We need a six-axis industrial robot arm for polishing, trimming and handling. Our integrators and dealers keep asking for one: they build the cells, and their own fitters look after the arm. It carries 30 kg, with the load's centre up to 80 mm in front of the tool flange and 60 mm off its axis. It reaches 2300 mm from the first axis to the wrist centre and comes back to a point within ±0.2 mm. Ranges, from the base outward: ±175°, +140/−77°, +175/−75°, ±360°, ±115°, ±360°. Speeds: 180, 180, 150, 222, 222 and 360°/s. The first three axes need solid end stops that hold against their own drives. We'll build about 300 a year.

It goes on the floor or hangs from a ceiling, on a 700 mm square plate with M20 anchors, and may weigh 700 kg at most. Tools bolt on to ISO 9409-1-50-4-M6. Our control cabinet stands apart, runs on three-phase 380 V and feeds up to 15.8 kW of motors. There's grinding dust about, so the body has to be IP50. Shops get to 40 °C, and arms are shipped at −20 °C. It must know its position after a night without power. A fitter must be able to change the cables in the forearm without pulling those of the whole arm, and mustn't be able to mix up the plugs that come from the cabinet.

We have our own milling, turning and assembly, plus a paint line. Around us are foundries for iron and light alloys, forges, welders, sheet-metal and gear shops, moulders of plastic and rubber, and the usual dealers in motors, gearboxes, bearings and cable.

# The design

**What the reach asks of the shoulder**

I split the reach into 200 mm from axis 1 forward to the shoulder, 900 mm of upper arm, and a forearm of 1190 mm that lies 160 mm above the elbow axis: 200 + 900 + √(160² + 1190²) = 2301 mm. The flange is another 130 mm out. With the arm stretched level, the load's centre is 2317 mm from axis 2, so 30 kg makes 682 N m. I estimate 1830 N m more from the arm's own weight, about 2510 in all. A 35 N m motor through 101:1 at 85% gives 3000 N m. Axis 2 therefore holds the arm without help.

That settles the balancer. A spring or gas strut would unload the motor on the floor, but on a ceiling gravity turns round and the strut would add to the load. I leave it out.

The elbow drive could sit at the shoulder and work through a parallel link. Its motor and reducer weigh 30 kg, so that would save 30 × 9.81 × 0.9 = 265 N m at axis 2. But a parallelogram has dead points 180° apart, and axis 3 must turn 250°. The drive goes in the elbow.

The other axes, at rest with the worst load:

- Axis 3: about 800 N m, 420 of it from the load, against 930 rated.
- Axis 4, wrist bent square: 294 N × 0.218 m = 64 N m, against 250.
- Axis 5: the same 64 and about 4 for the head, against 82.
- Axis 6: 294 × 0.06 = 18 N m, against 33.

Axis 1 carries no weight, only inertia, which I estimate at 520 kg m² stretched out. Its peak of 4900 N m would reach 180°/s in about 0.33 s if it lasted to full speed. That would take 4900 × 3.14 = 15.4 kW at the joint from a 5.5 kW motor, so the start is slower; by how much must be worked out from motor 1's torque curve.

**Cables decide the gearing**

Six power cables, six encoder cables and an earth lead must pass axis 1. I run them up its middle, in a steel sleeve with a 60 mm bore, which calls for a hollow reducer and a motor beside it. A 39-tooth pinion drives a 112-tooth gear on the reducer's input; with 34.86:1 behind it the ratio is 100:1. About a metre of cable, partly in a loose loop in the base, takes the twist.

Axes 2 and 3 have motors in line with cycloidal reducers. Each input gear is screwed to its motor and comes out with it. Axis 4 is hollow again, with a belt from a motor in the elbow housing. In the wrist, a 750 W and a 400 W motor lie side by side across the housing. One belt drives a strain-wave reducer for axis 5. The other drives a shaft on the tilt axis, and mitre gears take it into the reducer of axis 6. Tilting the wrist turns that train too, which at full tilt would turn the flange by 115/50 = 2.3°, so the controller corrects for it.

The forearm has a harness of its own, plugged into four sockets at the elbow. Between its two gripping bushes lie 653 mm of free cable, so a full turn is 360/0.653 = 551° a metre; I specify torsion cable for 720. It can be changed while the main harness stays in.

**Iron where it must be stiff, aluminium at the far end**

At 300 a year, sand casting suits the large hollow bodies: patterns and cores are reasonable, permanent dies are not. Base, turret, upper arm, elbow and forearm tube are ductile iron. At its waist the upper arm is about 186 by 128 mm with 22 mm walls. As a plain box that has a section modulus of 520,000 mm³, so even the full 7800 N m peak of axis 2 gives only 15 MPa. Slanted facets and cable hatches raise that, but even three times as much, 45 MPa, stays far below the 120 MPa or so that ductile iron bears in fatigue at a notch. Stiffness governs, and aluminium, at well under half the modulus, would need a much larger section. The wrist housing, its covers and the tilting body are A356, because their weight acts about a metre from axis 3.

Casting asks for 1 to 1.5° of draft on most straight walls, and mostly 3 mm of stock on the large machined faces or 2 mm on the small ones. Gears, hubs, sleeves and pulleys are turned; stop blocks are milled; lids, gaskets and the plates of the belt motors are laser-cut. Motors, reducers, bearings, belts, seals and mitre gears are bought.

Sixteen M12 on a 304 mm circle hold the shoulder reducer. At peak torque each carries 7800/0.152/16 = 3.2 kN in shear, which friction takes: an M12 of class 12.9, tightened to about 55 kN, holds 5.5 kN even at a coefficient of 0.1. In the base, eight M20 anchors stand in four corner pairs; with the arm out over a corner, the same torque alone pulls one pair by about 7800/0.654/2 = 6 kN an anchor, and on a ceiling the weight adds 0.8.

**Stopping after 350°**

A fixed stop on axis 1, with buffers on both sides, is 42 mm wide, and the turret's dog is 20. They meet at about 226 mm radius, which costs 8° each way and leaves ±172°. So the stop swings: the dog pushes it aside by up to 18°, and the hard end comes at 176.4°. On a ceiling the stop hangs on a cross pin.

Axis 2 ends at about −80° and +142°, on two steel blocks let into the turret. Axis 3 ends at −76.8° and +177°, on two dogs cast with the arm. The second dog is 40 mm wide against 26 for the first, since it juts out freely.

**Assembly and service**

The turret is built upside down round reducer 1, then lowered onto the base and bolted from below. Shoulder drive and upper arm follow. The elbow is built on the bench and bolted on. The main harness is laid from the elbow down to the base before motor 1 goes in. Hub, liner and tube are threaded over the forearm harness, then comes the wrist, and at the end the connector lid with its battery hatch.

The connector lid is a drawer that pulls out 200 mm with its cables clamped. Its two connectors differ in size, so the plugs can't be swapped. Two lithium cells keep the encoders' turn counts, each through its own fuse and diode, so one can be changed while the other holds. Every axis has a pin position for zero.

**Check against the brief**

- Payload: met at rest on every axis, with the figures above; in motion to be tested.
- Reach: met, 2301 mm.
- Repeatability: to be tested. Thinning each gear's teeth by 0.1 mm gives 0.2 mm of play at the gear of axis 1, and the fit of its motor plate up to 0.04 more: 0.24/112/34.86 × 2517 = 0.15 mm at the load. I accept that for the hollow centre.
- Ranges: met on axes 1 to 3, with the stops about 1.5 to 3° beyond, though the last 18° of axis 3 depend on the narrow gap named below. Met on axes 4 to 6, which have only the controller's limits.
- Speeds: missed on axis 2 with the full load at full reach, to be tested on the others. Axis 2 needs 3030 rpm from a motor that gives 35 N m at 1500. Lifting the full load at full reach and 180°/s would take 2510 × 3.14 = 7.9 kW at the joint from a 5.5 kW motor, so that is possible at best in short bursts. Before release, motor 2 must be chosen as one that keeps the 35 N m which hold the arm, and whose torque curve gives more than 2510/101/0.85 = 29 N m at 3030 rpm for the length of a lift, at no more rated power, since the cabinet has next to none to spare. Axis 3 also runs its motor above rated speed, at 2775 rpm against 2480. Axes 1, 4, 5 and 6 need 3000, 3490, 3790 and 3840 rpm, which their motors must be ordered to reach.
- End stops: missed for a crash at full speed. They are sized for the drives' peak torque, which is to be tested, but they won't absorb such a crash; axis 1 alone holds ½ × 520 × 3.14² = 2.6 kJ. No arm may be sold until axes 1 to 3 have stops and buffers that halt it, loaded, from full speed without costing any of its range, or a runaway arm breaks through and may hit someone. Still to be worked out are the energy of axes 2 and 3, and for each axis a buffer whose stroke fits in beyond the range and whose force the castings and the main bearings of axis 4 bear. A stop that has been struck hard is changed.
- Mass: estimated at 630 kg against 700; to be weighed.
- Floor and ceiling: met by the layout, and by the anchors, whose 6 + 0.8 = 6.8 kN is a small part of the 147 kN proof load of an M20 of class 8.8; the hanging stop is to be tested.
- Mounting plate: met, 623 mm long over the connectors and 546 wide, with 22 mm holes for M20.
- Tool flange: met, with the standard's holes and recess. The front 8 mm of the rim is turned to the standard's 63 mm, since tools that centre on it wouldn't go over 68. Behind that it stays 68, because the notch for the zero pin would be only 1 mm deep in a rim of 63.
- Supply: met, 15.75 kW of motors at 380 V.
- IP50 and temperatures: to be tested.
- Position memory, forearm cables and unlike plugs: met by design. One 8.5 Ah cell at 0.3 mA lasts 28,000 hours on paper, against a night; battery life is to be tested.
- 300 a year: the processes suit it; not costed.

Two weak spots remain. The main bearings of axis 4 allow 2000 N m of tilting, and I estimate just that at the peak torque of axis 3 with the load at the flange. With the load 80 mm further out, as the brief allows, its lever from those bearings grows from about 1080 to 1160 mm, and the moment to as much as 2000 × 1160/1080 = 2150 N m. So the controller caps axis 3 at 2400 N m instead of its 2690. About three quarters of that cut reaches the bearings, which leaves 2150 − 0.75 × 290 = 1930 N m. That is less than 4% inside the limit, on estimates, so before release the moment must be worked out again from weighed parts, and the cap lowered if it comes out above 2000. And past +157° the elbow's cast neck swings close by the second dog: 4.3 mm on paper, perhaps 1 mm with casting scatter and paint. So each painted arm is turned slowly to +175° and the gap tried with a 1 mm gauge; where that won't pass, the neck is ground back and touched up. Two changes are not yet in the model: it still has the present motor 2, and stops on axes 1 to 3 that won't absorb a full-speed crash.

design.py (build123d, millimetres) builds the pieces and their assembly, and ends with product, the parts list, where each made piece names the folder of its shop programs. Its other words: bodies: what moves as one, the first standing still; joins: how the copies of a body hold; joints: a tree, each at 0 in the pose drawn; stops: copies that meet at the end of a range; couples: gears, screws, belts and cables; followers: pushed along until they touch; cables: drawn only; order: each copy with the way it comes from, and how far; show: about six seconds of the product at work; stands: false if it is held, hung or bolted down; mounted: what a wall, door or bench holds; pushed: stays until it is moved on; yearly: how many are made in a year; spec: the ratings, loads, sizes and flows of such a product; drives: what moves each axis; tools: tool points with their payload. Part 1 of 5:

FILE: design.py
"""A six-axis industrial robot arm for 30 kg, with 2300 mm of reach."""

import math
from functools import cache
from typing import NamedTuple

from build123d import *


# ---------------------------------------------------------------- kinds of machined feature
# ISO 4762 screws: pitch, clearance hole, counterbore, head diameter, key
SCREWS = {
    3: (0.5, 3.4, 6.5, 5.5, 2.5), 4: (0.7, 4.5, 8, 7, 3), 5: (0.8, 5.5, 10, 8.5, 4), 6: (1, 6.6, 11, 10, 5),
    8: (1.25, 9, 14, 13, 6), 10: (1.5, 11, 17.5, 16, 8), 12: (1.75, 13.5, 20, 18, 10), 16: (2, 17.5, 26, 24, 14),
}
DRILL_POINT, TWIST_POINT = 140, 118
REAM_STOCK, REAM_RUN = 0.2, 0.6


class Bore(NamedTuple):
    """A round seat about the z of `at`, from its mouth at `top` down to `floor`, with a lead-in chamfer."""
    at: Plane
    d: float
    top: float
    floor: float
    lead: float = 1


class Flat(NamedTuple):
    """A face on `at`: within `corners`, all that stands up to `stock` above it is milled away."""
    at: Plane
    corners: list
    stock: float


class Groove(NamedTuple):
    """A groove in the face `at` for an O-ring of this bore."""
    at: Plane
    bore: float


class Holes(NamedTuple):
    """Holes at `spots` of `at`, along its -z. kind: drill, tap, ream, sink for a flat floor, or way for a long twist drill.
    fine: the pitch of a thread that isn't coarse."""
    at: Plane
    spots: list
    d: float
    depth: float
    kind: str = "drill"
    through: bool = False
    fine: float = 0

    def on(self, frame):
        return self._replace(at=Plane(Location(frame) * self.at.location))

    @property
    def pitch(self):
        return self.fine or SCREWS.get(self.d, (0,))[0]

    @property
    def pilot(self):
        """The drill that goes first: its diameter and depth."""
        less, deeper = {"tap": (self.pitch, 3 * self.pitch), "ream": (REAM_STOCK, REAM_RUN)}.get(self.kind, (0, 0))
        return round(self.d - less + 0.001, 1) if less else self.d, self.depth + (0 if self.through else deeper)


class Bolts(NamedTuple):
    """Screws at `spots` of the joint face `at`. Their heads bear `grip` above it, in counterbores `sunk` deep.
    wall: the thickness of the tapped piece, where the thread runs right through it."""
    at: Plane
    spots: list
    size: int
    length: float
    grip: float
    sunk: float = 0
    wall: float = 0

    def on(self, frame):
        return self._replace(at=Plane(Location(frame) * self.at.location))

    @property
    def tapped(self):
        depth = self.wall or math.ceil(self.length - self.grip + 1.5 * SCREWS[self.size][0])
        return Holes(self.at, self.spots, self.size, depth, "tap", bool(self.wall))

    @property
    def cleared(self):
        return Holes(self.at.offset(self.grip + self.sunk), self.spots, SCREWS[self.size][1], self.grip + self.sunk, through=True)

    @property
    def sinks(self):
        return Holes(self.at.offset(self.grip + self.sunk), self.spots, SCREWS[self.size][2], self.sunk, "sink")

    @property
    def places(self):
        return [self.at.location * Pos(x, y, self.grip) for x, y in self.spots]


class Dowel(NamedTuple):
    """A pin at `spot` of the joint face `at`, half in the piece below it and half in the piece above.
    toward: the spot at which a pilot or a round pin centres the joint. Then it is a diamond pin, relieved that way, and only clocks the pieces."""
    at: Plane
    spot: tuple
    d: float
    length: float
    toward: tuple = ()

    def on(self, frame):
        return self._replace(at=Plane(Location(frame) * self.at.location))

    @property
    def below(self):
        return Holes(self.at, [self.spot], self.d, self.length / 2, "ream")

    @property
    def above(self):
        return Holes(flipped(self.at), [(self.spot[0], -self.spot[1])], self.d, self.length / 2 + 1, "ream")

    @property
    def through(self):
        """The hole in a piece that the pin passes right through."""
        return Holes(self.at.offset(self.length / 2), [self.spot], self.d, self.length, "ream", True)

    @property
    def place(self):
        dx, dy = (a - b for a, b in zip(self.toward or self.spot, self.spot))
        return self.at.location * Pos(*self.spot, -self.length / 2) * Rot(0, 0, math.degrees(math.atan2(dy, dx)))


class Plug(NamedTuple):
    thread: float
    pitch: float
    d: float
    length: float
    engaged: float


class Servo(NamedTuple):
    """A housed motor. Its mounting face is z = 0, its shaft points along z and its sockets stand on the +y side.
    sockets: x, z, the way the plug points, and the plug; power first. cap: a round encoder cap; hood: a ridge on a square one."""
    name: str
    kg: float
    side: float
    notch: float
    flange: float
    length: float
    brake: float
    encoder: float
    pilot: float
    pcd: float
    screw: int
    shaft: int
    shaft_length: float
    sockets: tuple
    cap: float = 0
    hood: float = 0
    pilot_h: float = 3

    @property
    def spots(self):
        return circle(self.pcd, 4, 45)


class Reducer(NamedTuple):
    """A bought reducer. Its case is bolted on z = 0 and its output faces +z.
    shares: those of the case and the input in its mass. case, output, input: where each begins, then its steps as (diameter, end)."""
    name: str
    kg: float
    shares: tuple
    case: tuple
    output: tuple
    input: tuple
    bore: float = 0

    @property
    def face(self):
        return self.output[-1][1]

    @property
    def output_d(self):
        return self.output[-1][0]

    @property
    def spigot(self):
        return self.case[1][0]


class Inlet(NamedTuple):
    """A bulkhead connector in the lid. contacts: for each module its x, the pins' diameter, and their columns and rows."""
    y: float
    length: float
    cut: tuple
    spots: list
    contacts: list


def polar(radius, angle):
    return radius * math.cos(math.radians(angle)), radius * math.sin(math.radians(angle))


def circle(pcd, count, start=0):
    return [polar(pcd / 2, start + 360 * k / count) for k in range(count)]


def grid(dx, dy, x=0, y=0):
    return [(x + sx * dx / 2, y + sy * dy / 2) for sx, sy in ((1, 1), (-1, 1), (-1, -1), (1, -1))]


def frame(x0, x1, y0, y1, radius=0):
    return [(x0, y0, radius), (x1, y0, radius), (x1, y1, radius), (x0, y1, radius)]


def oblong(width, height, radius=0, x=0, y=0):
    return frame(x - width / 2, x + width / 2, y - height / 2, y + height / 2, radius)


def turn(corners, angle):
    c, s = polar(1, angle)
    return [(x * c - y * s, x * s + y * c, *rest) for x, y, *rest in corners]


def both_sides(half):
    """An outline that is symmetric about its x axis, from its upper half."""
    return half + [(x, -y, *rest) for x, y, *rest in reversed(half) if y]


def up(z, x=0, y=0):
    return Plane((x, y, z), (1, 0, 0), (0, 0, 1))


def down(z, x=0, y=0):
    return Plane((x, y, z), (1, 0, 0), (0, 0, -1))


def flipped(plane):
    return Plane(plane.origin, plane.x_dir, -plane.z_dir)


def within(frame, plane):
    return Plane(Location(frame) * plane.location)


def port(at, spots, wall):
    """A hole through `wall` for a taper plug. Its thread ends above a narrower way, which the plug can't enter."""
    return Holes(at, spots, PLUG_SIZE, PLUG_THREAD, "tap", fine=PLUG_PITCH), Holes(at, spots, GREASE_WAY, wall, through=True)


# ---------------------------------------------------------------- axes and pose
SHOULDER_X, SHOULDER_Z = -200, 565
ARM_LENGTH, ELBOW_RISE, FOREARM_LENGTH, FLANGE_REACH = 900, 160, 1190, 130
LEAN, DROOP, ROLL, TILT = 11.3, 26.6, 24, 11

SHOULDER = Plane((SHOULDER_X, 0, SHOULDER_Z), (1, 0, 0), (0, -1, 0))  # axis 2 in the turret; z toward the upper arm
ARM_TOP = up(0, 0, ARM_LENGTH)  # axis 3 in the upper arm
ROLL_AXIS = Plane((0, ELBOW_RISE, 0), (0, 0, 1), (-1, 0, 0))  # axis 4 in the elbow; z toward the wrist
WRIST = Plane((0, 0, FOREARM_LENGTH), (0, 0, -1), (1, 0, 0))  # axis 5 in the forearm; x toward the elbow
NOSE = Plane((0, 0, 0), (0, 0, 1), (-1, 0, 0))  # axis 6 in the tilting body; z toward the flange

DRAFT = 1.5
STOCK, FINE_STOCK = 3, 2  # machining allowance on the large and on the small castings
PLAY, EASE = 0.04, 0.2  # off the diameter of a spigot that centres a drive, and of one that only guides a bolted joint
PRESS, SLIDE = 0.01, 0.02  # the interference of a bearing ring that is tight, and the play of one that slides
DIAMOND_PRESS, DIAMOND_LAND, DIAMOND_FLANK = 0.02, 0.2, 30  # a diamond pin: its interference, its lands as a part of its diameter, and the slant of its flanks

# ---------------------------------------------------------------- base
FOOT_FRONT, FOOT_REAR, FOOT_SIDE, FOOT_CORNER = -266, 320, 273, 75
FOOT_T, FOOT_PAD_T, FOOT_PAD = 21, 25, 92
ANCHOR_OUT = 46
CONE_FOOT_R, CONE_TOP_R, CONE_TOP = 210, 187, 165
CONE_WALL, DECK_UNDER = 40, 108
NECK_SIDE, NECK_TOP = 105, 135
BOX_FRONT, BOX_REAR, BOX_SIDE, BOX_TOP = 225, 322, 167, 168
BOX_WALL, BOX_FLOOR, BOX_STOCK = 19, 38, 5.5
BOX_BEVEL = 0.5  # what the milled lid face leaves of the cast bevels at its sides, so that it ends in no square edge
DRAIN_Z, DRAIN_BOSS, DRAIN_R = 142, 24, 194
PIVOT_X, PIVOT_BOSS, PIVOT_Z = 284, 56, 172
PIVOT_UNDER, BOX_INSIDE, DUCT, DUCT_Z = 132, 240, (116, 48), 76
PIVOT_RIB = frame(BOX_FRONT - 20, PIVOT_X + PIVOT_BOSS / 2, -36, 36, 30)  # under the box's roof
BOX_PAD, BOX_PAD_TOP = frame(268, 314, 50, 94, 4), 188
BASE_BLEND = 10
ZERO_POST, ZERO_POST_ANGLE, ZERO_POST_TOP = frame(174, 215, -20, 20, 10), 120, BOX_PAD_TOP

# ---------------------------------------------------------------- turret
TURRET_UNDER, RIM_TOP, TURRET_TOP = 245, 266, 346
DRUM_R, RIM_R = 188, 205
RIM_CAM = [(-98, 170), (98, 170), (90, 216, 4), (-82, 216, 4)]
CAM_TOP = 260
WALL_FACE, WALL_BACK = 75, 42
WALL = [(-100, 340), (169, 340), (167, 452, 95), (-60, 660), (-170, 560), (-170, 408), (-100, 408, 22)]
WINDOW = [(-44, 335), (52, 335), (52, 409, 22), (-44, 409, 22)]
WALL_PADS = [oblong(76, 36, 17, 17, 461), oblong(24, 58, 11, 101, 391)]
WALL_PAD_H, WALL_BLEND = 4, 14
ZERO_PAD, ZERO_PAD_X, ZERO_Z = (40, 30), -193, 296
HEAD_R, HEAD_BACK, HEAD_MOTOR_R, HEAD_MOTOR = 180, -14, 122, -33
HEAD_FOOT = [(-186, 336), (-112, 336), (-112, 420), (-235, 420)]
HEAD_FOOT_SIDE = 36
GUSSET, GUSSET_X = [(-46, 336), (52, 336), (52, 356), (-46, 470)], (84, 120)  # it leaves room to turn the rear eyebolt
EYE = [(-33, 170), (33, 170), (17, 243, 5), (-17, 243, 5)]
EYE_FACE, EYE_BACK = 62, 40
STOPS, STOP_SEAT, STOP_PAD_TOP = ((-5, 1), (247, -1)), 71, 79  # the angle of each stop, and the side that is struck
STOP_PAD, STOP_LEDGE = frame(168, 240, -27, 27, 5), frame(168, 212, -40, 0, 5)
TURRET_LUG, TURRET_LUG_FACE = both_sides([(168, 34), (208, 14, 11)]), 104
EYEBOLT_BOSS, EYEBOLT_OUT, EYEBOLT_Z, EYEBOLT_ROOT = 42, 195, -10, 135
PINION_ANGLE, PINION_OUT, MOTOR_TURN = 75, 151, 35
PEDESTAL_R, PEDESTAL_TOP = 88, 366

# ---------------------------------------------------------------- upper arm: x across, y along, z outward
ARM_SEAT, ARM_PARTING, ARM_EAVE, ARM_FACE = 112, 205, 230, 280
ARM_ROWS = [  # along; half width; half of the flat face; inner face; where the inner facet ends
    (0, 150, 85, 122, 140), (125, 135, 72, 122, 146), (225, 119, 64, 128, 160), (320, 106, 58, 142, 178), (420, 97, 54, 151, 187),
    (520, 93, 52, 153, 188), (620, 93, 51, 146, 182), (720, 97, 50, 131, 166), (810, 105, 50, 122, 148), (900, 113, 50, 122, 140),
]
ARM_EDGE = 16
ARM_WALL, ARM_HOLLOW = 22, (175, 715)
LOWER_HUB_R, LOWER_POCKET_R, UPPER_HUB_R, UPPER_POCKET_R = 152, 141, 116, 103
HUB_FLOOR, HUB_PAD = 145, 150
LOWER_SLANT = [(-170, 150), (195, 290)]
UPPER_SLANT = [(718, 290), (974, HUB_FLOOR)]
POCKET_TAIL = [(866, 72), (808, 60)]  # the upper pocket's lower end, at its floor and at its mouth: along, radius
LOWER_CLUSTER = both_sides([(135, 22, 60), (108, 76, 12), (78, 68, 20), (58, 42, 14), (75, 0, 40)])
UPPER_CLUSTER = both_sides([(88, 0, 60), (76, 39, 7), (35, 20, 7)])
CLUSTER_ANGLES = (30, 150, 270)
GREASE_BOSS, LOWER_GREASE, UPPER_GREASE = 28, (0, 85), (0, 66)
ARM_PADS = [(oblong(82, 40, 18, 0, 229), 14), (oblong(80, 40, 10, 0, 650), 18)]
LOWER_LUG = both_sides([(140, 32), (210, 17, 12)])
UPPER_LUG = both_sides([(105, 34), (181, 19, 3)])
LUG_BACK, LUG_FACE = 116, 140
# The dog of axis 2 is a long rib. Its slanted flanks land flat on the strike plates, and its tail clears their screws
LOWER_DOG, DOG_TIP = both_sides([(158, 17, 3), (175, 17), (202, 24.5, 3), (205, 15), (240, 15, 6)]), 88
# Two dogs at the upper hub end axis 3: the heading of each, how far its struck flank lies to the side, its outer end, its tip and its width.
# The second juts out freely and is wider; the elbow housing's cast neck swings past its tip, which therefore stands further back
UPPER_DOGS, UPPER_DOG_START = ((241, 68, 162, 90, 26), (-19, -43, 170, 95, 40)), 118
HATCHES, HATCH_BOSS, HATCH_SEAT = (400, 600), 100, 140

# ---------------------------------------------------------------- elbow housing: x to the rear, y up, z toward the upper arm
ELBOW_R, ELBOW_FACE, ELBOW_WAIST = 134, 85, 40
ELBOW_MOTOR_R, ELBOW_MOTOR = 112, -6
ELBOW_FRONT = 228
ELBOW_NECK_R, ELBOW_NECK = 94, (-231, -220, -210, -200)  # it stays round about axis 4 for the length of the collar screws' threads
ELBOW_ROWS = [  # x; lowest, widest and highest line; half width
    *[(x, ELBOW_RISE - ELBOW_NECK_R, ELBOW_RISE, ELBOW_RISE + ELBOW_NECK_R, ELBOW_NECK_R) for x in ELBOW_NECK],
    (-172, 63, 160, 254, 94), (-148, 48, 157, 251, 93), (-125, 8, 148, 243, 91),
    (-100, -30, 132, 229, 87), (-75, -50, 110, 206, 83), (-50, -55, 84, 172, 79), (-25, -55, 58, 147, 75), (0, -50, 36, 130, 70),
]
ELBOW_PADS, ELBOW_PAD, ELBOW_PAD_SIDE = (-202, -143), (12, 100), 36
ELBOW_BOSS, ELBOW_BOSS_FACE = (-199, 170), 97
ELBOW_LUG = both_sides([(128, 26), (178, 12, 11)])
ELBOW_LUG_BACK, ELBOW_LUG_FACE = 66, 112
ELBOW_TAB = both_sides([(128, 16), (178, 8, 6)])
ELBOW_TAB_ANGLE = 149
BELT_CASE, BELT_CASE_SIDE = frame(-210, -148, 76, 210, 16), -118

# ---------------------------------------------------------------- forearm: z from the elbow axis toward the wrist
COLLAR_D, COLLAR_END, HUB_D, HUB_END = 178, 277, 152, 320
TUBE_FLANGE_END, TUBE_END = 330, 819
TUBE = [(63.5, TUBE_FLANGE_END + FINE_STOCK), (63, 337, 4), (54, 346, 14), (50, 385), (49, 388), (49, 733, 160), (38.5, 790, 6), (43.5, 793, 2), (43.5, TUBE_END + FINE_STOCK)]
TUBE_BORE = [(40, HUB_END - 6), (40, 722, 160), (25, 785, 20), (25, TUBE_END + FINE_STOCK)]
TUBE_BOSSES, TUBE_BOSS, TUBE_BOSS_TOP = (458, 680), 20, 60
ADAPTER_W, ADAPTER_H, ADAPTER_REAR = 110, 128, 815

# ---------------------------------------------------------------- wrist: x toward the elbow, y up, z along axis 5
WRIST_R, WRIST_REAR, WRIST_SIDE = 73, 345, 81
SLOT_SIDE, SLOT_END = 53, 164
WRIST_PADS, WRIST_PAD, WRIST_PAD_H = (212, 292), (26, 52), 4
COVER_DEPTH, COVER_LIP, COVER_BAND = 20, 4, 25
GASKET_SHEET, GASKET_T = 1, 0.8  # as cut, and as squeezed
COVER_SCREW_OUT, COVER_SCREW_X = 64, (85, 260)
DRUM_D, DRUM_SIDE, NOSE_D, NOSE_FACE = 130, 50, 98, 66
CAP_D, CAP_END, FLANGE_D, FLANGE_T = 65, 113, 68, 16

# ---------------------------------------------------------------- motors in detail
KEYS = {12: (4, 4, 2.5), 14: (5, 5, 3), 19: (6, 6, 3.5), 22: (6, 6, 3.5), 35: (10, 8, 5)}  # DIN 6885: width, height, depth in the shaft
KEY_HEADROOM = 0.3
END_SCREWS = {14: 5, 19: 5, 22: 8, 35: 12}  # the thread in the end of each shaft
PILOT_LEAD, SHAFT_SHOULDER, END_SCREW_GRIP = 0.5, 3.5, 12
LARGE_PLUG, SMALL_PLUG = Plug(28, 1.5, 34, 60, 10), Plug(12, 1, 15, 32, 6)
AHEAD, ASIDE = (0, 0, 1), (-1, 0, 0)
MOTOR_1 = Servo("AC servo motor 5.5 kW 380 V, 180 frame, 24 V brake, 23-bit absolute encoder", 38, 176, 34, 20, 400, 80, 55, 114.3, 200, 12, 35, 79,
                ((-22, -300, AHEAD, LARGE_PLUG), (22, -368, AHEAD, SMALL_PLUG)), pilot_h=4)
MOTOR_2 = Servo("AC servo motor 5.5 kW 35 N m 380 V, 180 frame, 24 V brake, 23-bit absolute encoder", 35, 176, 34, 20, 340, 75, 55, 114.3, 200, 12, 35, 79,
                ((0, -245, ASIDE, LARGE_PLUG), (0, -310, ASIDE, SMALL_PLUG)), cap=110, pilot_h=4)
MOTOR_3 = Servo("AC servo motor 2.6 kW 10 N m 380 V, 130 frame, 24 V brake, 23-bit absolute encoder", 13, 130, 27, 14, 215, 55, 45, 110, 145, 8, 22, 57,
                ((-14, -146, AHEAD, LARGE_PLUG), (22, -190, AHEAD, SMALL_PLUG)), cap=86, pilot_h=6)
MOTOR_4 = Servo("AC servo motor 1 kW 380 V, 80 frame, 24 V brake, 23-bit absolute encoder", 4.2, 80, 17, 8, 190, 45, 32, 70, 90, 5, 19, 35,
                ((-17, -172, AHEAD, SMALL_PLUG), (0, -172, AHEAD, SMALL_PLUG)), hood=7)
MOTOR_5 = Servo("AC servo motor 750 W 380 V, 80 frame, 24 V brake, 23-bit absolute encoder", 3, 80, 17, 8, 125, 32, 24, 70, 90, 5, 19, 35,
                ((-17, -114, AHEAD, SMALL_PLUG), (0, -114, AHEAD, SMALL_PLUG)))
MOTOR_6 = Servo("AC servo motor 400 W 380 V, 60 frame, 24 V brake, 23-bit absolute encoder", 1.6, 60, 12, 7, 114, 30, 24, 50, 70, 4, 14, 30,
                ((13, -103, AHEAD, SMALL_PLUG), (-4, -103, AHEAD, SMALL_PLUG)))
MOTORS = (MOTOR_1, MOTOR_2, MOTOR_3, MOTOR_4, MOTOR_5, MOTOR_6)
UNIT_GAP = 0.05  # between the parts of a bought unit
CORD, CORD_CHAMFER, CORD_SUNK = 2, 2.7, 1.5  # O-rings lie in the chamfer at the root of a long spigot, or in a groove of the joint face
LARGE_MOTOR_RING, MOTOR_RING_3 = 120, 116

# ---------------------------------------------------------------- axis 1
REDUCER_1 = Reducer("hollow cycloidal reducer size 200C, ratio 34.86", 56, (0.35, 0.05), (-10, (300, 0), (345, 79), (290, 92)), (-10, (250, 15), (276, 70), (260, 105)),
                    (-87, (85 + PRESS, -74), (92, -67), (100 - PLAY, -45), (130, -33), (100, 5), (112, 15), (100, 23)), 74)
SEAT_1 = down(TURRET_UNDER)
CASE_BOLTS_1 = Bolts(up(0), circle(320, 12), 12, 100, 79)
CASE_DOWEL_1 = Dowel(up(0), polar(160, 15), 10, 30, toward=(0, 0))
OUTPUT_BOLTS_1 = Bolts(up(REDUCER_1.face), circle(210, 12, 15), 16, 55, 30, 2)
OUTPUT_DOWEL_1 = Dowel(up(REDUCER_1.face), polar(105, 0), 10, 30, toward=(0, 0))
OUTPUT_RING_1 = 240
DECK_TOP, RECESS_D, RECESS_FLOOR, DECK_HOLE = TURRET_UNDER - REDUCER_1.face, 351, 149, 112
BASE_RECESS = Bore(Plane.XY, RECESS_D, CONE_TOP + 1, RECESS_FLOOR, 0)  # 4 under the turning case, and 3 round it
BASE_PILOT = Bore(Plane.XY, REDUCER_1.output_d, RECESS_FLOOR, DECK_TOP)
ANCHORS = [(x + dx * sx, sy * (FOOT_SIDE - FOOT_CORNER + dy)) for x, sx in ((FOOT_FRONT + FOOT_CORNER, -1), (FOOT_REAR - FOOT_CORNER, 1))
           for sy in (1, -1) for dx, dy in ((ANCHOR_OUT, 0), (0, ANCHOR_OUT))]
ANCHOR_HOLES = Holes(up(FOOT_PAD_T), ANCHORS, 22, FOOT_PAD_T, through=True)  # for M20 anchor bolts
FOOT_FACE = Flat(down(0), frame(FOOT_FRONT - 5, BOX_REAR + 12, -FOOT_SIDE - 5, FOOT_SIDE + 5), STOCK)
PLUG_SIZE, PLUG_PITCH, PLUG_LENGTH, PLUG_THREAD, PLUG_TAPER = 10, 1, 8, 11, 1 / 16  # DIN 906 taper plugs, in parallel threads to DIN 3852 form Z
# Grease goes in at the pedestal, down through the reducer, and out of its lowest face, inside the O-ring
DRAIN_SLANT, DRAIN_IN, GREASE_WAY = 10, 108, 8
DRAIN = Holes(Plane((0, -DRAIN_R - 2, DRAIN_Z), (1, 0, 0), (0, *polar(1, 180 - DRAIN_SLANT))), [(0, 0)], PLUG_SIZE, PLUG_THREAD + 2, "tap", fine=PLUG_PITCH)
DRAIN_WAYS = Holes(DRAIN.at, [(0, 0)], GREASE_WAY, 95, "way"), Holes(up(DECK_TOP), [(0, -DRAIN_IN)], GREASE_WAY + 2, 16)
SLEEVE_D, SLEEVE_BORE, SLEEVE_FLANGE, SLEEVE_TOP = 70, 60, 98, 368
SLEEVE_GROOVE = (REDUCER_1.bore - 1.5 * CORD, DECK_TOP + 3, DECK_TOP + 3 + CORD_CHAMFER)  # for the O-ring that keeps the grease in
SLEEVE_BOLTS = Bolts(up(REDUCER_1.face), circle(86, 4, 45), 5, 16, 8)
MODULE, GEAR_TEETH, PINION_TEETH, BACKLASH = 2, 112, 39, 0.1
GEAR_Z, GEAR_T, GEAR_BORE = 290, 22, 100
GEAR_BOLTS = Bolts(down(TURRET_UNDER - GEAR_Z), circle(116, 8), 6, 25, 15, wall=12)
GEAR_WELL = 134
GEAR_ROOM_R, GEAR_ROOM_TOP, PINION_ROOM_R, PINION_ROOM_FLOOR = 124, 318, 50, 283
CENTRE_BEARING, CENTRE_BEARING_Z, CENTRE_SEAL = (85, 110, 13), 319, (SLEEVE_D, 100, 10)
TURRET_FACE = Flat(SEAT_1, oblong(2 * RIM_R + 40, 2 * RIM_R + 40), STOCK)
TURRET_PILOT = Bore(SEAT_1, REDUCER_1.spigot, 0, REDUCER_1.case[0] - 1, CORD_CHAMFER)
# The bearing is tight on the reducer's input; its outer ring slides in the turret, with room to float
CENTRE_FLOAT = 1
CENTRE_SEAT = Bore(down(0), CENTRE_BEARING[1] + SLIDE, -GEAR_ROOM_TOP, -CENTRE_BEARING_Z - CENTRE_BEARING[2] - CENTRE_FLOAT)
SEAL_TOP, SLEEVE_CORE = TURRET_TOP - 2, 48
CENTRE_SEAL_SEAT = Bore(down(0), CENTRE_SEAL[1], CENTRE_SEAT.floor, -SEAL_TOP, 0.5)  # clears the inner ring; the lip above it keeps the seal in
SLEEVE_WAY = Bore(down(0), SLEEVE_D + 10, -SEAL_TOP, -TURRET_TOP - 4, 0)
PEDESTAL = Plane((*polar(PINION_OUT, PINION_ANGLE), PEDESTAL_TOP), (*polar(1, MOTOR_TURN + 90), 0), (0, 0, 1))
PEDESTAL_FACE = Flat(PEDESTAL, oblong(2 * PEDESTAL_R + 6, 2 * PEDESTAL_R + 6, PEDESTAL_R), STOCK)
PEDESTAL_PILOT = Bore(PEDESTAL, 120, 0, -11, CORD_CHAMFER)
MOTOR_PLATE_T, MOTOR_PLATE_SPIGOT = 20, 10
MOTOR_PLATE_PLAY = 0.1  # changes the backlash of the pinion by 0.04 at most
PLATE_BOLTS = Bolts(up(0), circle(148, 4), 10, 25, 9, 11)
PLATE_BORES = Bore(Plane.XY, MOTOR_1.pilot, MOTOR_PLATE_T, MOTOR_PLATE_T - 8, PILOT_LEAD), Bore(Plane.XY, 2 * PINION_ROOM_R, MOTOR_PLATE_T - 8, -MOTOR_PLATE_SPIGOT, 0)
MOTOR_GROOVE_1 = Groove(up(MOTOR_PLATE_T), LARGE_MOTOR_RING)
MOTOR_BOLTS_1 = Bolts(up(MOTOR_PLATE_T), MOTOR_1.spots, MOTOR_1.screw, 35, MOTOR_1.flange, wall=MOTOR_PLATE_T)
MOUNT_1 = within(PEDESTAL, Plane((0, 0, MOTOR_PLATE_T), (-1, 0, 0), (0, 0, -1)))
PINION_END, PINION_FACE, PINION_HUB = PEDESTAL_TOP + MOTOR_PLATE_T - GEAR_Z + 2, 26, 54
# The end screw, at 70 N m, clamps the pinion against the shaft's shoulder with 30 kN; its thick washer lies just beyond the shaft's end
PINION_WASHER, PINION_SEAT, PINION_SCREW = (13, 44, 8), MOTOR_1.shaft_length + 1, 35
GREASE_1 = port(within(PEDESTAL, Plane((PEDESTAL_R, 0, -41), (0, 1, 0), (1, 0, 0))), [(0, 0)], PEDESTAL_R - PINION_ROOM_R + 2)
BRACKET_HOLES = Holes(up(TURRET_TOP - 1), [polar(162, -80), polar(162, -42)], 10, 15, "tap")  # for a valve or a hose bracket
# It is hoisted by the shoulder's eye and two M16 eyebolts, on the head and at the turret's rear, which stand round its centre of mass
EYEBOLT_SEAT = Holes(up(TURRET_TOP + 2), [polar(162, 5)], 36, 6, "sink")
EYEBOLT_FACE = Flat(within(SHOULDER, down(EYEBOLT_Z + EYEBOLT_BOSS / 2 + 1)), frame(-40, 40, -EYEBOLT_OUT - 24, -EYEBOLT_OUT), EYEBOLT_BOSS + 2)
EYEBOLT_HEAD = within(SHOULDER, Plane((0, EYEBOLT_OUT, EYEBOLT_Z), (1, 0, 0), (0, 1, 0)))
EYEBOLT_HOLES = [Holes(at, spots, 16, 30, "tap") for at, spots in ((EYEBOLT_HEAD, [(0, 0)]), (EYEBOLT_SEAT.at.offset(-EYEBOLT_SEAT.depth), EYEBOLT_SEAT.spots))]
DOG_TIP_SIDE = [(-230, 10, 20), (-243, 6, 2)]  # bevelled, so that it lands flat on the leaning stop
DOG_OUTLINE = both_sides([(-174, 62, 4), (-192, 62, 4), (-202, 10, 7), *DOG_TIP_SIDE])
DOG_NOSE, DOG_RISE, DOG_DROP = both_sides([(-190, 10, 3), *DOG_TIP_SIDE]), 10, 31
DOG_HORN = both_sides([(-RIM_R - 3, 10, 3), *DOG_TIP_SIDE])
DOG_BOLTS = Bolts(SEAT_1, [(-189, 28), (-189, -28)], 10, 30, 14)
# A round pin and a diamond pin, both hardened, so that a hard blow bends the stop's journal before it shears them
DOG_SPOTS = [(-184, 50 * side) for side in (1, -1)]
DOG_DOWELS = [Dowel(SEAT_1, spot, 12, 24, toward) for spot, toward in zip(DOG_SPOTS, ((), DOG_SPOTS[0]))]
DOG_DOWEL_SEATS = [Bore(down(0, *pin.spot), pin.d, 0, -pin.length / 2 - 0.5, 0.5) for pin in DOG_DOWELS]  # with floors, so that no pin can drop out
DOG_VENTS = Holes(up(DOG_BOLTS.grip), DOG_SPOTS, 6, DOG_BOLTS.grip, through=True)
# Zero: the pointer over the base's tick shows the right turn of the motor, and a pin through the rim into the post the exact place
ZERO_PIN, ZERO_R = 8, 197
ZERO_TICK = Flat(up(CONE_TOP - 2), frame(-CONE_TOP_R - 6, 6 - RECESS_D / 2, -2, 2, 2), 2)
BASE_ZERO = Holes(up(ZERO_POST_TOP), [polar(ZERO_R, ZERO_POST_ANGLE)], ZERO_PIN, 14, "ream")
RIM_ZERO = Holes(SEAT_1, [polar(ZERO_R, -ZERO_POST_ANGLE)], ZERO_PIN, RIM_TOP + 1 - TURRET_UNDER, "ream", True)
ZERO_BOLTS = Bolts(Plane((ZERO_PAD_X, 0, ZERO_Z), (0, 1, 0), (-1, 0, 0)), [(-10, 0), (10, 0)], 5, 14, 6)
ZERO_BLOCK = (38, 24)

# The dog pushes the swinging stop aside, so that axis 1 runs its whole range each way. At 176.4 degrees the stop's keel lies against
# the side of a notch in the box, and the dog presses the strike plate into its buffer
SWING_NOSE, SWING_SIDE, SWING_TAIL_H = -75, 12, 52
SWING_HEAD_H = 68  # the turret's cams pass over it, also on a ceiling, where the stop hangs on its cross pin
SWING_HEAD = frame(SWING_NOSE, -34, -SWING_SIDE, SWING_SIDE, 3)
SWING_OUTLINE = both_sides([(32, 20, 5), (-16, 20, 10), (-30, SWING_SIDE, 12), (SWING_NOSE, SWING_SIDE, 3)])
SWING_CAP, SWING_CAP_H = 24, 4
SWING_RANGE, SWING_ANGLE = 18, -15
KEEL, KEEL_DROP = frame(-64, -38, -SWING_SIDE, SWING_SIDE, 3), 16
NOTCH = Flat(up(PIVOT_Z - KEEL_DROP - 2, PIVOT_X), both_sides(turn([(-72, SWING_SIDE, 5), (-33, SWING_SIDE, 5)], -SWING_RANGE)), KEEL_DROP + 2)
JOURNAL_D, JOURNAL_END, KEEPER_Z, KEEPER = 35, -52, -44, (6, 45)  # a cross pin keeps it in
PIVOT_BUSH, BUSH_PRESS = (JOURNAL_D, 39, PIVOT_Z - PIVOT_UNDER), 0.05
PIVOT_FACE = Flat(up(PIVOT_Z, PIVOT_X), oblong(PIVOT_BOSS + 4, PIVOT_BOSS + 4, PIVOT_BOSS / 2), FINE_STOCK)
PIVOT_HOLE = Bore(PIVOT_FACE.at, PIVOT_BUSH[1], 0, PIVOT_UNDER - PIVOT_Z)
KEEPER_HOLE = Holes(Plane((0, JOURNAL_D / 2, KEEPER_Z), (1, 0, 0), (0, 1, 0)), [(0, 0)], KEEPER[0], JOURNAL_D, "ream", True)
BUFFER, STRIKE_T = (30, 64, 6), 3
WASHER = (5.3, 10, 1)
BUFFER_SLEEVE = (5.3, 7, BUFFER[2] + STRIKE_T)  # screws through rubber clamp on these steel sleeves, and the strike plate slides on them
BUFFER_BOLTS = Bolts(up(0), [(0, -7), (0, -23)], 5, 16, BUFFER_SLEEVE[2] + WASHER[2])  # at one end, clear of where the dog strikes
SWING_BUFFERS = [Plane((SWING_NOSE + 3 + BUFFER[0] / 2, SWING_SIDE * side, SWING_HEAD_H - BUFFER[1] / 2), (-side, 0, 0), (0, side, 0)) for side in (1, -1)]
SWING_TAPS = BUFFER_BOLTS._replace(wall=2 * SWING_SIDE).on(SWING_BUFFERS[0]).tapped  # right through, for the screws of both sides

# ---------------------------------------------------------------- connector box
LID = Plane((BOX_REAR, 0, 94), (0, 1, 0), (1, 0, 0))
LID_SIZE, LID_T = (326, 144), 6
LID_OUT = GASKET_T + LID_T
BOX_OPENING = (2 * (BOX_SIDE - BOX_WALL - 2), BOX_TOP - BOX_WALL - BOX_FLOOR)
BOX_FACE = Flat(LID, oblong(2 * BOX_SIDE + 10, 2 * LID.origin.Z + 10), 3 * STOCK)
LID_BOLTS = Bolts(up(0), grid(310, 129) + grid(104, 129), 6, 16, LID_OUT)
# The bulkhead housings differ in size, so that neither hood fits the other's socket; the 24B holds six modules, the 16B one insert
POWER_INLET = Inlet(-28, 140, (112, 35), grid(130, 32), [(x, 4, 1, 3) for x in (-37.5, -22.5, -7.5)] + [(x, 2.5, 2, 3) for x in (7.5, 22.5)] + [(37.5, 1.6, 2, 6)])
SIGNAL_INLET = Inlet(28, 113, (86, 35), grid(103, 32), [(0, 1.6, 10, 4)])
INLETS, CONNECTOR_W, CONNECTOR_H, CONNECTOR_INSERT, CONTACT_PITCH = (POWER_INLET, SIGNAL_INLET), 43, 28, 14, 6.5
CONNECTOR_BOLTS = Bolts(up(LID_OUT), [(x, y + inlet.y) for inlet in INLETS for x, y in inlet.spots], 4, 8, 4, wall=LID_T)
# The cells are strapped to a hatch of their own, and the board with their plugs lies behind it
BATTERY_X, BATTERY_WINDOW, BATTERY_HATCH_SIZE = 112, (64, 94), (78, 118)
BATTERY_HATCH = up(LID_OUT, BATTERY_X)
BATTERY_BOLTS = Bolts(up(0), grid(52, 106), 4, 12, LID_OUT, wall=LID_T)
BOARD, BOARD_X, BOARD_HOLES, STANDOFF = (64, 84, 1.6), 110, grid(54, 74), (4.2, 8)
BOARD_OUTLINE, BOARD_SOCKETS = oblong(*BOARD[:2], 3), ((18, 12), (18, -12), (18, -26))  # two cells, and the encoders
CELL = (26, 50)
STRAP_W, STRAP_T, STRAP_BEND, STRAP_SPAN, STRAP_LENGTH, STRAP_PAD = 24, 1.5, 1.5, 54, 90, 4
PAD_SQUEEZED, END_PAD = 0.7 * STRAP_PAD, (8, 28)
TONGUE_W, TONGUE_SPAN, TONGUE_DROP = 30, CELL[1] + 2 * PAD_SQUEEZED, 10
STRAP_H = CELL[0] + PAD_SQUEEZED
STRAP_BOLTS = Bolts(down(GASKET_T), [(0, 38), (0, -38)], 4, 6, STRAP_T, wall=LID_T)
POWER_D, SIGNAL_D, LEAD_D, EARTH_D, BEND = (12, 12, 10, 7, 7, 7), 5.5, 2.5, 4.5, 3.3  # cables, and their bend radius in diameters
BUNDLE_AT, BUNDLE_R = (11, -8), 9.8  # in the sleeve: eight cables and an earth lead as one bundle, and four cables beside it
BUNDLE = [(0, 0)] + circle(2 * BUNDLE_R, 7)
LANES = [(-10, 16), (3, 20), (-19, 3), (-17, -10)] + [(BUNDLE_AT[0] + x, BUNDLE_AT[1] + y) for x, y in (BUNDLE[k] for k in (0, 6, 4, 5, 7, 1, 2, 3))]
EARTH_LANE = [a + b for a, b in zip(BUNDLE_AT, polar(BUNDLE_R + 1.5, 231))]
BRAID_D = 28  # the bundle in its braided sleeve
# The lid is a drawer. Four posts on it carry a frame, on which a clamp grips every cable, so that no pull or twist reaches a contact;
# a foam gland on the frame's back closes the box's duct. It draws out 200, with the loop of the harness that lies in the base
POST, POST_FLATS, POST_STUD, POST_SPOTS = (5, 70), 8, LID_T, grid(144, 40)
GLAND = Plane((BOX_REAR + GASKET_T - POST[1], 0, DUCT_Z), (0, 1, 0), (1, 0, 0))  # the frame's face toward the lid
LID_RISE = LID.origin.Z - DUCT_Z
GLAND_SIZE, GLAND_T, GLAND_FRAME_T, GLAND_ROWS = (132, 66), 10, 6, (-10, 12)  # the foam is squeezed by a third
GLAND_FRAME = [(-81, -34, 5), (143, -34, 5), (143, 64, 5), (74, 64, 5), (74, 34, 5), (-81, 34, 5)]  # with a wing for the board
POST_TAPS = Holes(down(GASKET_T, 0, -LID_RISE), POST_SPOTS, POST[0], LID_T, "tap", True)
GLAND_BOLTS = Bolts(down(0), POST_SPOTS, POST[0], 12, GLAND_FRAME_T)
STANDOFF_HOLES = Holes(up(0, BOARD_X, LID_RISE), BOARD_HOLES, STANDOFF[0], GLAND_FRAME_T, "ream", True)
# Power runs in the lower row; the encoders and, at its end, the arm's earth lead in the upper one. They lie in the order of their lanes
GLAND_PITCHES = (18, 14)
*GLAND_HOLES, EARTH_WAY = [(GLAND_PITCHES[k % 2] * (sorted(LANES[k % 2::2], key=lambda other: -other[1]).index(lane) - 2.5 - k % 2 / 2), GLAND_ROWS[k % 2], SIGNAL_D if k % 2 else POWER_D[k // 2])
                           for k, lane in enumerate(LANES)] + [(3 * GLAND_PITCHES[1], GLAND_ROWS[1], EARTH_D)]
BITE, CLAMP_GAP = 0.4, 0.6  # the ways in the base's clamp and in the bushes are this much under their cables; the halves of a clamp stand a gap apart when they grip
BAR_LENGTH, BAR_T, JAW_LENGTH, JAW_H = 142, 10, 124, 14
BAR_BOLTS = Bolts(up(0, 0, sum(GLAND_ROWS) / 2), grid(130, 0)[:2], 4, 16, BAR_T, wall=GLAND_FRAME_T)
JAW_BOLTS = [Bolts(Plane((0, row - side * CLAMP_GAP / 2, BAR_T / 2), (1, 0, 0), (0, side, 0)), grid(113, 0)[:2], 4, 20, CLAMP_GAP + JAW_H) for row, side in zip(GLAND_ROWS, (-1, 1))]
BAR_TAPS = JAW_BOLTS[0]._replace(wall=GLAND_ROWS[1] - GLAND_ROWS[0] - CLAMP_GAP).tapped  # right through, for the screws of both jaws
# Each earth lug lies on a faced boss that is masked from paint, under a plain washer and a conical spring washer, which is pressed flat
LUG, LUG_T, EARTH_WASHER, EARTH_SPRING = (12, 12, 14), 1, (6.4, 12, 1.6), (6.4, 14, 1.5)  # the lug's width, offset and height
EARTH_BOSS, EARTH_BOSS_H = 18, 4
EARTH_BOLT = Bolts(up(0), [(0, 0)], 6, 14, LUG_T + EARTH_WASHER[2] + EARTH_SPRING[2])
EARTH_FACE = Holes(up(STOCK), [(0, 0)], EARTH_BOSS + 2, STOCK, "sink")
BASE_EARTH = Plane((BOX_REAR - 38, -75, 122), (0, 0, 1), (1, 0, 0))  # on a rib under the box's roof, over the drawer and in reach of a disc cutter
EARTH_RIB = frame(-EARTH_BOSS / 2 - 0.5, BOX_TOP - BASE_EARTH.origin.Z, -10, 10, 8)

# ---------------------------------------------------------------- axis 2
REDUCER_2 = Reducer("cycloidal reducer size 320E, ratio 101", 44, (0.19, 0.03), (-37, (280, 0), (327, 30), (280, 60)), (-45, (250, -25), (270, 45), (262, 72)),
                    (-74.5, (54, 20), (40, 68)))
SEAT_2 = SHOULDER.offset(45)
CASE_BOLTS_2 = Bolts(up(0), circle(304, 16), 12, 40, 17, 13)
CASE_DOWEL_2 = Dowel(up(0), polar(152, 168.75), 10, 30, toward=(0, 0))
OUTPUT_BOLTS_2 = (Bolts(up(REDUCER_2.face), [polar(90, a + 9.5 * k) for a in CLUSTER_ANGLES for k in (-1, 1)], 16, 40, 16, 17),
                  Bolts(up(REDUCER_2.face), [polar(116, a + 12.5 * (k - 2.5)) for a in CLUSTER_ANGLES for k in range(6)], 12, 40, 20, 13))
OUTPUT_DOWEL_2 = Dowel(up(REDUCER_2.face), polar(100, 210), 10, 24, toward=(0, 0))
OUTPUT_RING_2 = 250
ARM_SEAT_2 = up(SEAT_2.origin.dot(SEAT_2.z_dir))
HEAD_RECESS = Bore(SEAT_2, 329, 30, 0, 0)
HEAD_PILOT = Bore(SEAT_2, REDUCER_2.spigot, 0, REDUCER_2.case[0] - 1, CORD_CHAMFER)
HEAD_ROOM_R, HEAD_ROOM_FLOOR = 132, -4
MOUNT_2 = within(SHOULDER, Plane((0, 0, HEAD_MOTOR), (-1, 0, 0), (0, 0, 1)))
MOTOR_FACE_2 = Flat(flipped(MOUNT_2), oblong(2 * HEAD_MOTOR_R + 10, 2 * HEAD_MOTOR_R + 10, HEAD_MOTOR_R), STOCK)
MOTOR_PILOT_2 = Bore(flipped(MOUNT_2), MOTOR_2.pilot, 0, HEAD_MOTOR - HEAD_ROOM_FLOOR, PILOT_LEAD)
MOTOR_GROOVE_2 = Groove(flipped(MOUNT_2), LARGE_MOTOR_RING)
MOTOR_BOLTS_2 = Bolts(flipped(MOUNT_2), MOTOR_2.spots, MOTOR_2.screw, 35, MOTOR_2.flange)
GREASE_2 = port(flipped(MOUNT_2), [(0, 105)], HEAD_ROOM_FLOOR - HEAD_MOTOR)
EYE_HOLE = Holes(SHOULDER.offset(EYE_FACE), [(0, 218)], 16, EYE_FACE - EYE_BACK, through=True)
ZERO_OUT_2 = 192
SHOULDER_ZERO = Holes(SHOULDER.offset(TURRET_LUG_FACE), [(0, -ZERO_OUT_2)], ZERO_PIN, 14, "ream")
STOP_FRAMES = [within(SHOULDER, Plane((0, 0, STOP_SEAT), (*polar(1, a), 0), (0, 0, 1))) for a, _ in STOPS]
STOP_SIDE, STOP_BLOCK_H = 21, 37
STOP_BLOCK = frame(171, 237, -STOP_SIDE, STOP_SIDE, 3)
STOP_BOLTS = Bolts(up(0), [(186, 0), (222, 0)], 12, 45, 24, 13, wall=STOP_SEAT - WALL_BACK)
# Each block is let into its pad, with its back against a ledge that takes the blow
STOP_FACES = [Flat(at, frame(160, 248, -STOP_SIDE * side, 34 * side, 10), STOP_PAD_TOP - STOP_SEAT) for at, (_, side) in zip(STOP_FRAMES, STOPS)]
STOP_BUFFERS = [Plane((204, STOP_SIDE * side, STOP_BLOCK_H - BUFFER[0] / 2), (0, 0, -side), (0, side, 0)) for _, side in STOPS]  # tapped on both sides, so one block serves both ends
# Split clamps: length, width, height
CLAMP, MOTOR_CLAMP = (58, 22, 40), (74, 22, 24)
CLAMP_BOLTS, MOTOR_CLAMP_BOLTS = [Bolts(up(0), grid(length - 16, 0)[:2], 6, screw, height) for (length, _, height), screw in ((CLAMP, 50), (MOTOR_CLAMP, 35))]
MOTOR_CLAMP_WAYS = [(-7, POWER_D[0]), (-19, SIGNAL_D), (7, POWER_D[1]), (19, SIGNAL_D)]
TURRET_CLAMP = Plane((34, 3 - WALL_BACK, 500), (-1, 0, 0), (0, 1, 0))
HEAD_CLAMP = within(SHOULDER, Plane((*polar(HEAD_R + 6, 50), 10), (0, 0, -1), (*polar(1, 50), 0)))

MOTOR_CLAMP_SEAT = within(SHOULDER, Plane((152, -75, HEAD_BACK - 8), (-1, 0, 0), (0, 0, -1)))

# ---------------------------------------------------------------- upper arm and axis 3
REDUCER_3 = Reducer("cycloidal reducer size 110E, ratio 111", 17.4, (0.23, 0.03), (-27, (204, 0), (246, 23), (204, 42)), (-37, (176, -18), (194, 32), (184, 55)),
                    (-64.5, (36, 10), (28, 51)))
SEAT_3 = up(62)
ARM_SEAT_3 = within(ARM_TOP, SEAT_3)
CASE_BOLTS_3 = Bolts(up(0), circle(226, 12), 10, 30, 12, 11)
CASE_DOWEL_3 = Dowel(up(0), polar(113, 75), 8, 24, toward=(0, 0))
OUTPUT_BOLTS_3 = Bolts(up(REDUCER_3.face), [polar(r, a + t) for a in CLUSTER_ANGLES for r, t in ((50, 0), (70, -16), (70, 0), (70, 16))], 10, 40, 22, 11)
OUTPUT_DOWEL_3 = Dowel(up(REDUCER_3.face), polar(62, 210), 8, 24, toward=(0, 0))
OUTPUT_RING_3 = 165
# Grease passes through the outputs of reducers 1 to 3, between the ports on their two sides
OUTPUT_WAYS = [Holes(up(r.face), [spot], GREASE_WAY, r.face - r.output[0], through=True) for r, spot in ((REDUCER_1, (0, DRAIN_IN)), (REDUCER_2, LOWER_GREASE), (REDUCER_3, UPPER_GREASE))]
HUB_FACES = [Flat(within(at, down(ARM_SEAT)), oblong(2 * r + 6, 2 * r + 6, r + 2), STOCK) for at, r in ((Plane.XY, LOWER_HUB_R), (ARM_TOP, UPPER_HUB_R))]
HUB_PILOTS = [Bore(face.at, r.output_d, 0, -5) for face, r in zip(HUB_FACES, (REDUCER_2, REDUCER_3))]
HUB_GREASE = port(up(HUB_PAD), [LOWER_GREASE, (0, ARM_LENGTH + UPPER_GREASE[1])], HUB_PAD - ARM_SEAT - 5)
ZERO_OUT_3 = 152
ZERO_HOLES = Holes(up(LUG_FACE), [(0, -ZERO_OUT_2), (-ZERO_OUT_3, ARM_LENGTH)], ZERO_PIN, LUG_FACE - LUG_BACK, "ream", True)
ELBOW_BUFFER, ELBOW_BUFFER_INSET = (42, 22, 10), 1  # polyurethane of 95 Shore A, flush with its dog's tip and just inside its outer end
ARM_CLAMP = Plane((41, 310, 108), (0, 1, 0), (0, 0, -1))  # it grips the bundle across the arm
ARM_EARTH = down(HATCH_SEAT, 0, HATCHES[0] + 70)
HATCH_FRAMES = [down(HATCH_SEAT, 0, along) for along in HATCHES]
HATCH_D, HATCH_T, HATCH_OPENING, GROMMET = 96, 3, 58, (BRAID_D, 38, 46, 3)
GROMMET_NECK, GROMMET_END, CLIP_W = 36, 18, 9  # a hose clip shuts the slit neck on the bundle
HATCH_FACES = [Flat(at, oblong(HATCH_BOSS + 2, HATCH_BOSS + 2, HATCH_BOSS / 2 + 1), 2 * STOCK) for at in HATCH_FRAMES]
HATCH_BOLTS = Bolts(up(0), circle(78, 4, 45), 5, 10, HATCH_T)
ELBOW_RECESS = Bore(SEAT_3, 248, ELBOW_FACE - SEAT_3.origin.Z, 0, 0)
ELBOW_PILOT = Bore(SEAT_3, REDUCER_3.spigot, 0, REDUCER_3.case[0] - 1, CORD_CHAMFER)
ELBOW_ROOM_R, ELBOW_ROOM_FLOOR = 95, 16
MOUNT_3 = Plane((0, 0, ELBOW_MOTOR), (-1, 0, 0), (0, 0, 1))
ELBOW_CLAMP = down(ELBOW_MOTOR, -101, -25)
# The harness ends in four sockets on an angle, from which the forearm has a harness of its own
PANEL, PANEL_LENGTH, PANEL_LEG, PANEL_T = down(ELBOW_MOTOR, -106, 58), 80, 30, 3
PANEL_BOLTS = Bolts(up(0), grid(40, 0, 0, 22)[:2], 5, 12, PANEL_T)
PANEL_FRONT, SOCKET_PITCH = Plane((0, 0, 17), (1, 0, 0), (0, -1, 0)), 20
SOCKET_HOLES = Holes(PANEL_FRONT, [(SOCKET_PITCH * (k - 1.5), 0) for k in range(4)], SMALL_PLUG.thread + EASE, PANEL_T, through=True)
SOCKET_FLATS, SOCKET_NUT, SOCKET_END, SOCKET_BACK = 15, 3, 10, 20
MOTOR_FACE_3 = Flat(down(ELBOW_MOTOR), frame(-138, ELBOW_MOTOR_R + 4, -ELBOW_MOTOR_R - 4, ELBOW_MOTOR_R + 4, 70), STOCK)
MOTOR_PILOT_3 = Bore(down(ELBOW_MOTOR), MOTOR_3.pilot, 0, ELBOW_MOTOR - ELBOW_ROOM_FLOOR, PILOT_LEAD)
MOTOR_GROOVE_3 = Groove(down(ELBOW_MOTOR), MOTOR_RING_3)
MOTOR_BOLTS_3 = Bolts(down(ELBOW_MOTOR), MOTOR_3.spots, MOTOR_3.screw, 25, MOTOR_3.flange)
GREASE_3 = port(down(ELBOW_MOTOR), [(80, 0)], ELBOW_ROOM_FLOOR - ELBOW_MOTOR)
GAUGE_HOLE = port(up(ELBOW_BOSS_FACE), [ELBOW_BOSS], 28)
ELBOW_ZERO = Holes(up(ELBOW_LUG_FACE), [(-ZERO_OUT_3, 0)], ZERO_PIN, 14, "ream")

# ---------------------------------------------------------------- belts: HTD 5M, 12 wide
BELT_PITCH, BELT_LINE, BELT_W, BELT_BACK = 5, 0.57, 12, 1.7
GROOVE_R, GROOVE_DEPTH, GROOVE_FLANK, TOOTH_TIP_R = 1.6, 2.2, 8, 0.5  # the groove for the HTD 5M tooth (ISO 13050, H5M)
PULLEY_W, PULLEY_RIM, RIM_T = 14, 3.5, 2
MOTOR_TEETH, WRIST_TEETH, ROLL_TEETH = 25, 32, 40
PULLEY_HUB, WRIST_PULLEY_HUB = 30, 20
DISC_D, DISC_T, DISC_SCREW = 46, 2, 12
PULLEY_PROUD = 0.5  # a pulley stands this far beyond its shaft, so that the end screw clamps it
PLATE_T, SLOT_TRAVEL = 6, 4
LARGE_PLATE = [(-30, -59, 4), (30, -59, 4), (41, -41, 4), (41, 41, 4), (30, 59, 4), (-30, 59, 4), (-41, 41, 4), (-41, -41, 4)]
SMALL_PLATE = [(-24, -47, 4), (24, -47, 4), (31, -31, 4), (31, 50, 4), (24, 64, 4), (-24, 64, 4), (-31, 50, 4), (-31, -31, 4)]
LARGE_EARS, SMALL_EARS = [(-20, -52), (20, -52), (20, 52)], [(-14, -40), (14, -40), (14, 57), (-14, 57)]
LARGE_MOTOR_BOLTS = Bolts(down(0), MOTOR_5.spots, MOTOR_5.screw, 14, MOTOR_5.flange + WASHER[2], wall=PLATE_T)
SMALL_MOTOR_BOLTS = Bolts(down(0), MOTOR_6.spots, MOTOR_6.screw, 12, MOTOR_6.flange, wall=PLATE_T)

# ---------------------------------------------------------------- axis 4
# Its main bearings carry the forearm: 510 N m at rest with the rated load, 1200 in a fast start, 1930 at the 2400 N m to which the controller caps axis 3
REDUCER_4 = Reducer("sealed hollow cycloidal reducer size 170, ratio 59, for a tilting moment of 2000 N m", 11.6, (0.4, 0.07), (-21, (150, 0), (COLLAR_D, 27), (150, 30.5)),
                    (-15, (124, 0), (136, 24), (120, 54)), (-45.5, (58, -32), (45, -2), (56, 8), (45, 50)), 36)
SEAT_4 = up(ELBOW_FRONT)
OUTPUT_BOLTS_4 = Bolts(up(REDUCER_4.face), circle(100, 12), 8, 25, 12)
COLLAR_START, COLLAR_WALL, ROLL_SEAL = ELBOW_FRONT + REDUCER_4.case[2][1], 6, (REDUCER_4.output_d, REDUCER_4.case[-1][0], 12)
COLLAR_PCD = 164
COLLAR_BOLTS = Bolts(SEAT_4, circle(COLLAR_PCD, 12), 6, 60, COLLAR_END - ELBOW_FRONT)
COLLAR_DOWEL = Dowel(SEAT_4.offset(13), polar(COLLAR_PCD / 2, 195), 6, 45)  # through the case, into the elbow and the roll housing
COLLAR_FACE = Flat(ROLL_AXIS.offset(ELBOW_FRONT), oblong(200, 200, 90), STOCK)
COLLAR_PILOT = Bore(ROLL_AXIS, REDUCER_4.spigot, ELBOW_FRONT, ELBOW_FRONT + REDUCER_4.case[0] - 1)
HUB_START, HUB_WEB, TUBE_SPIGOT = COLLAR_END + 1, 12, (118, 4)
HUB_FLOOR_4 = SEAT_4.origin.Z + REDUCER_4.face
TUBE_BOLTS = Bolts(up(HUB_END), circle(140, 16, 11.25), 6, 20, TUBE_FLANGE_END - HUB_END)
TUBE_DOWEL = Dowel(up(HUB_END), polar(68, 0), 5, 14)
# Zero: a pin goes through the tube's flange and the hub into the roll housing
SMALL_PIN, ROLL_ZERO_AT = 6, [(-69, 0)]
TUBE_ZERO = Holes(up(TUBE_FLANGE_END), ROLL_ZERO_AT, SMALL_PIN + 1, TUBE_BOLTS.grip, through=True)
HUB_ZERO = Holes(up(HUB_END), ROLL_ZERO_AT, SMALL_PIN, HUB_END - HUB_START, "ream", True)
COLLAR_ZERO = Holes(up(COLLAR_END), ROLL_ZERO_AT, SMALL_PIN, COLLAR_WALL, "ream", True)
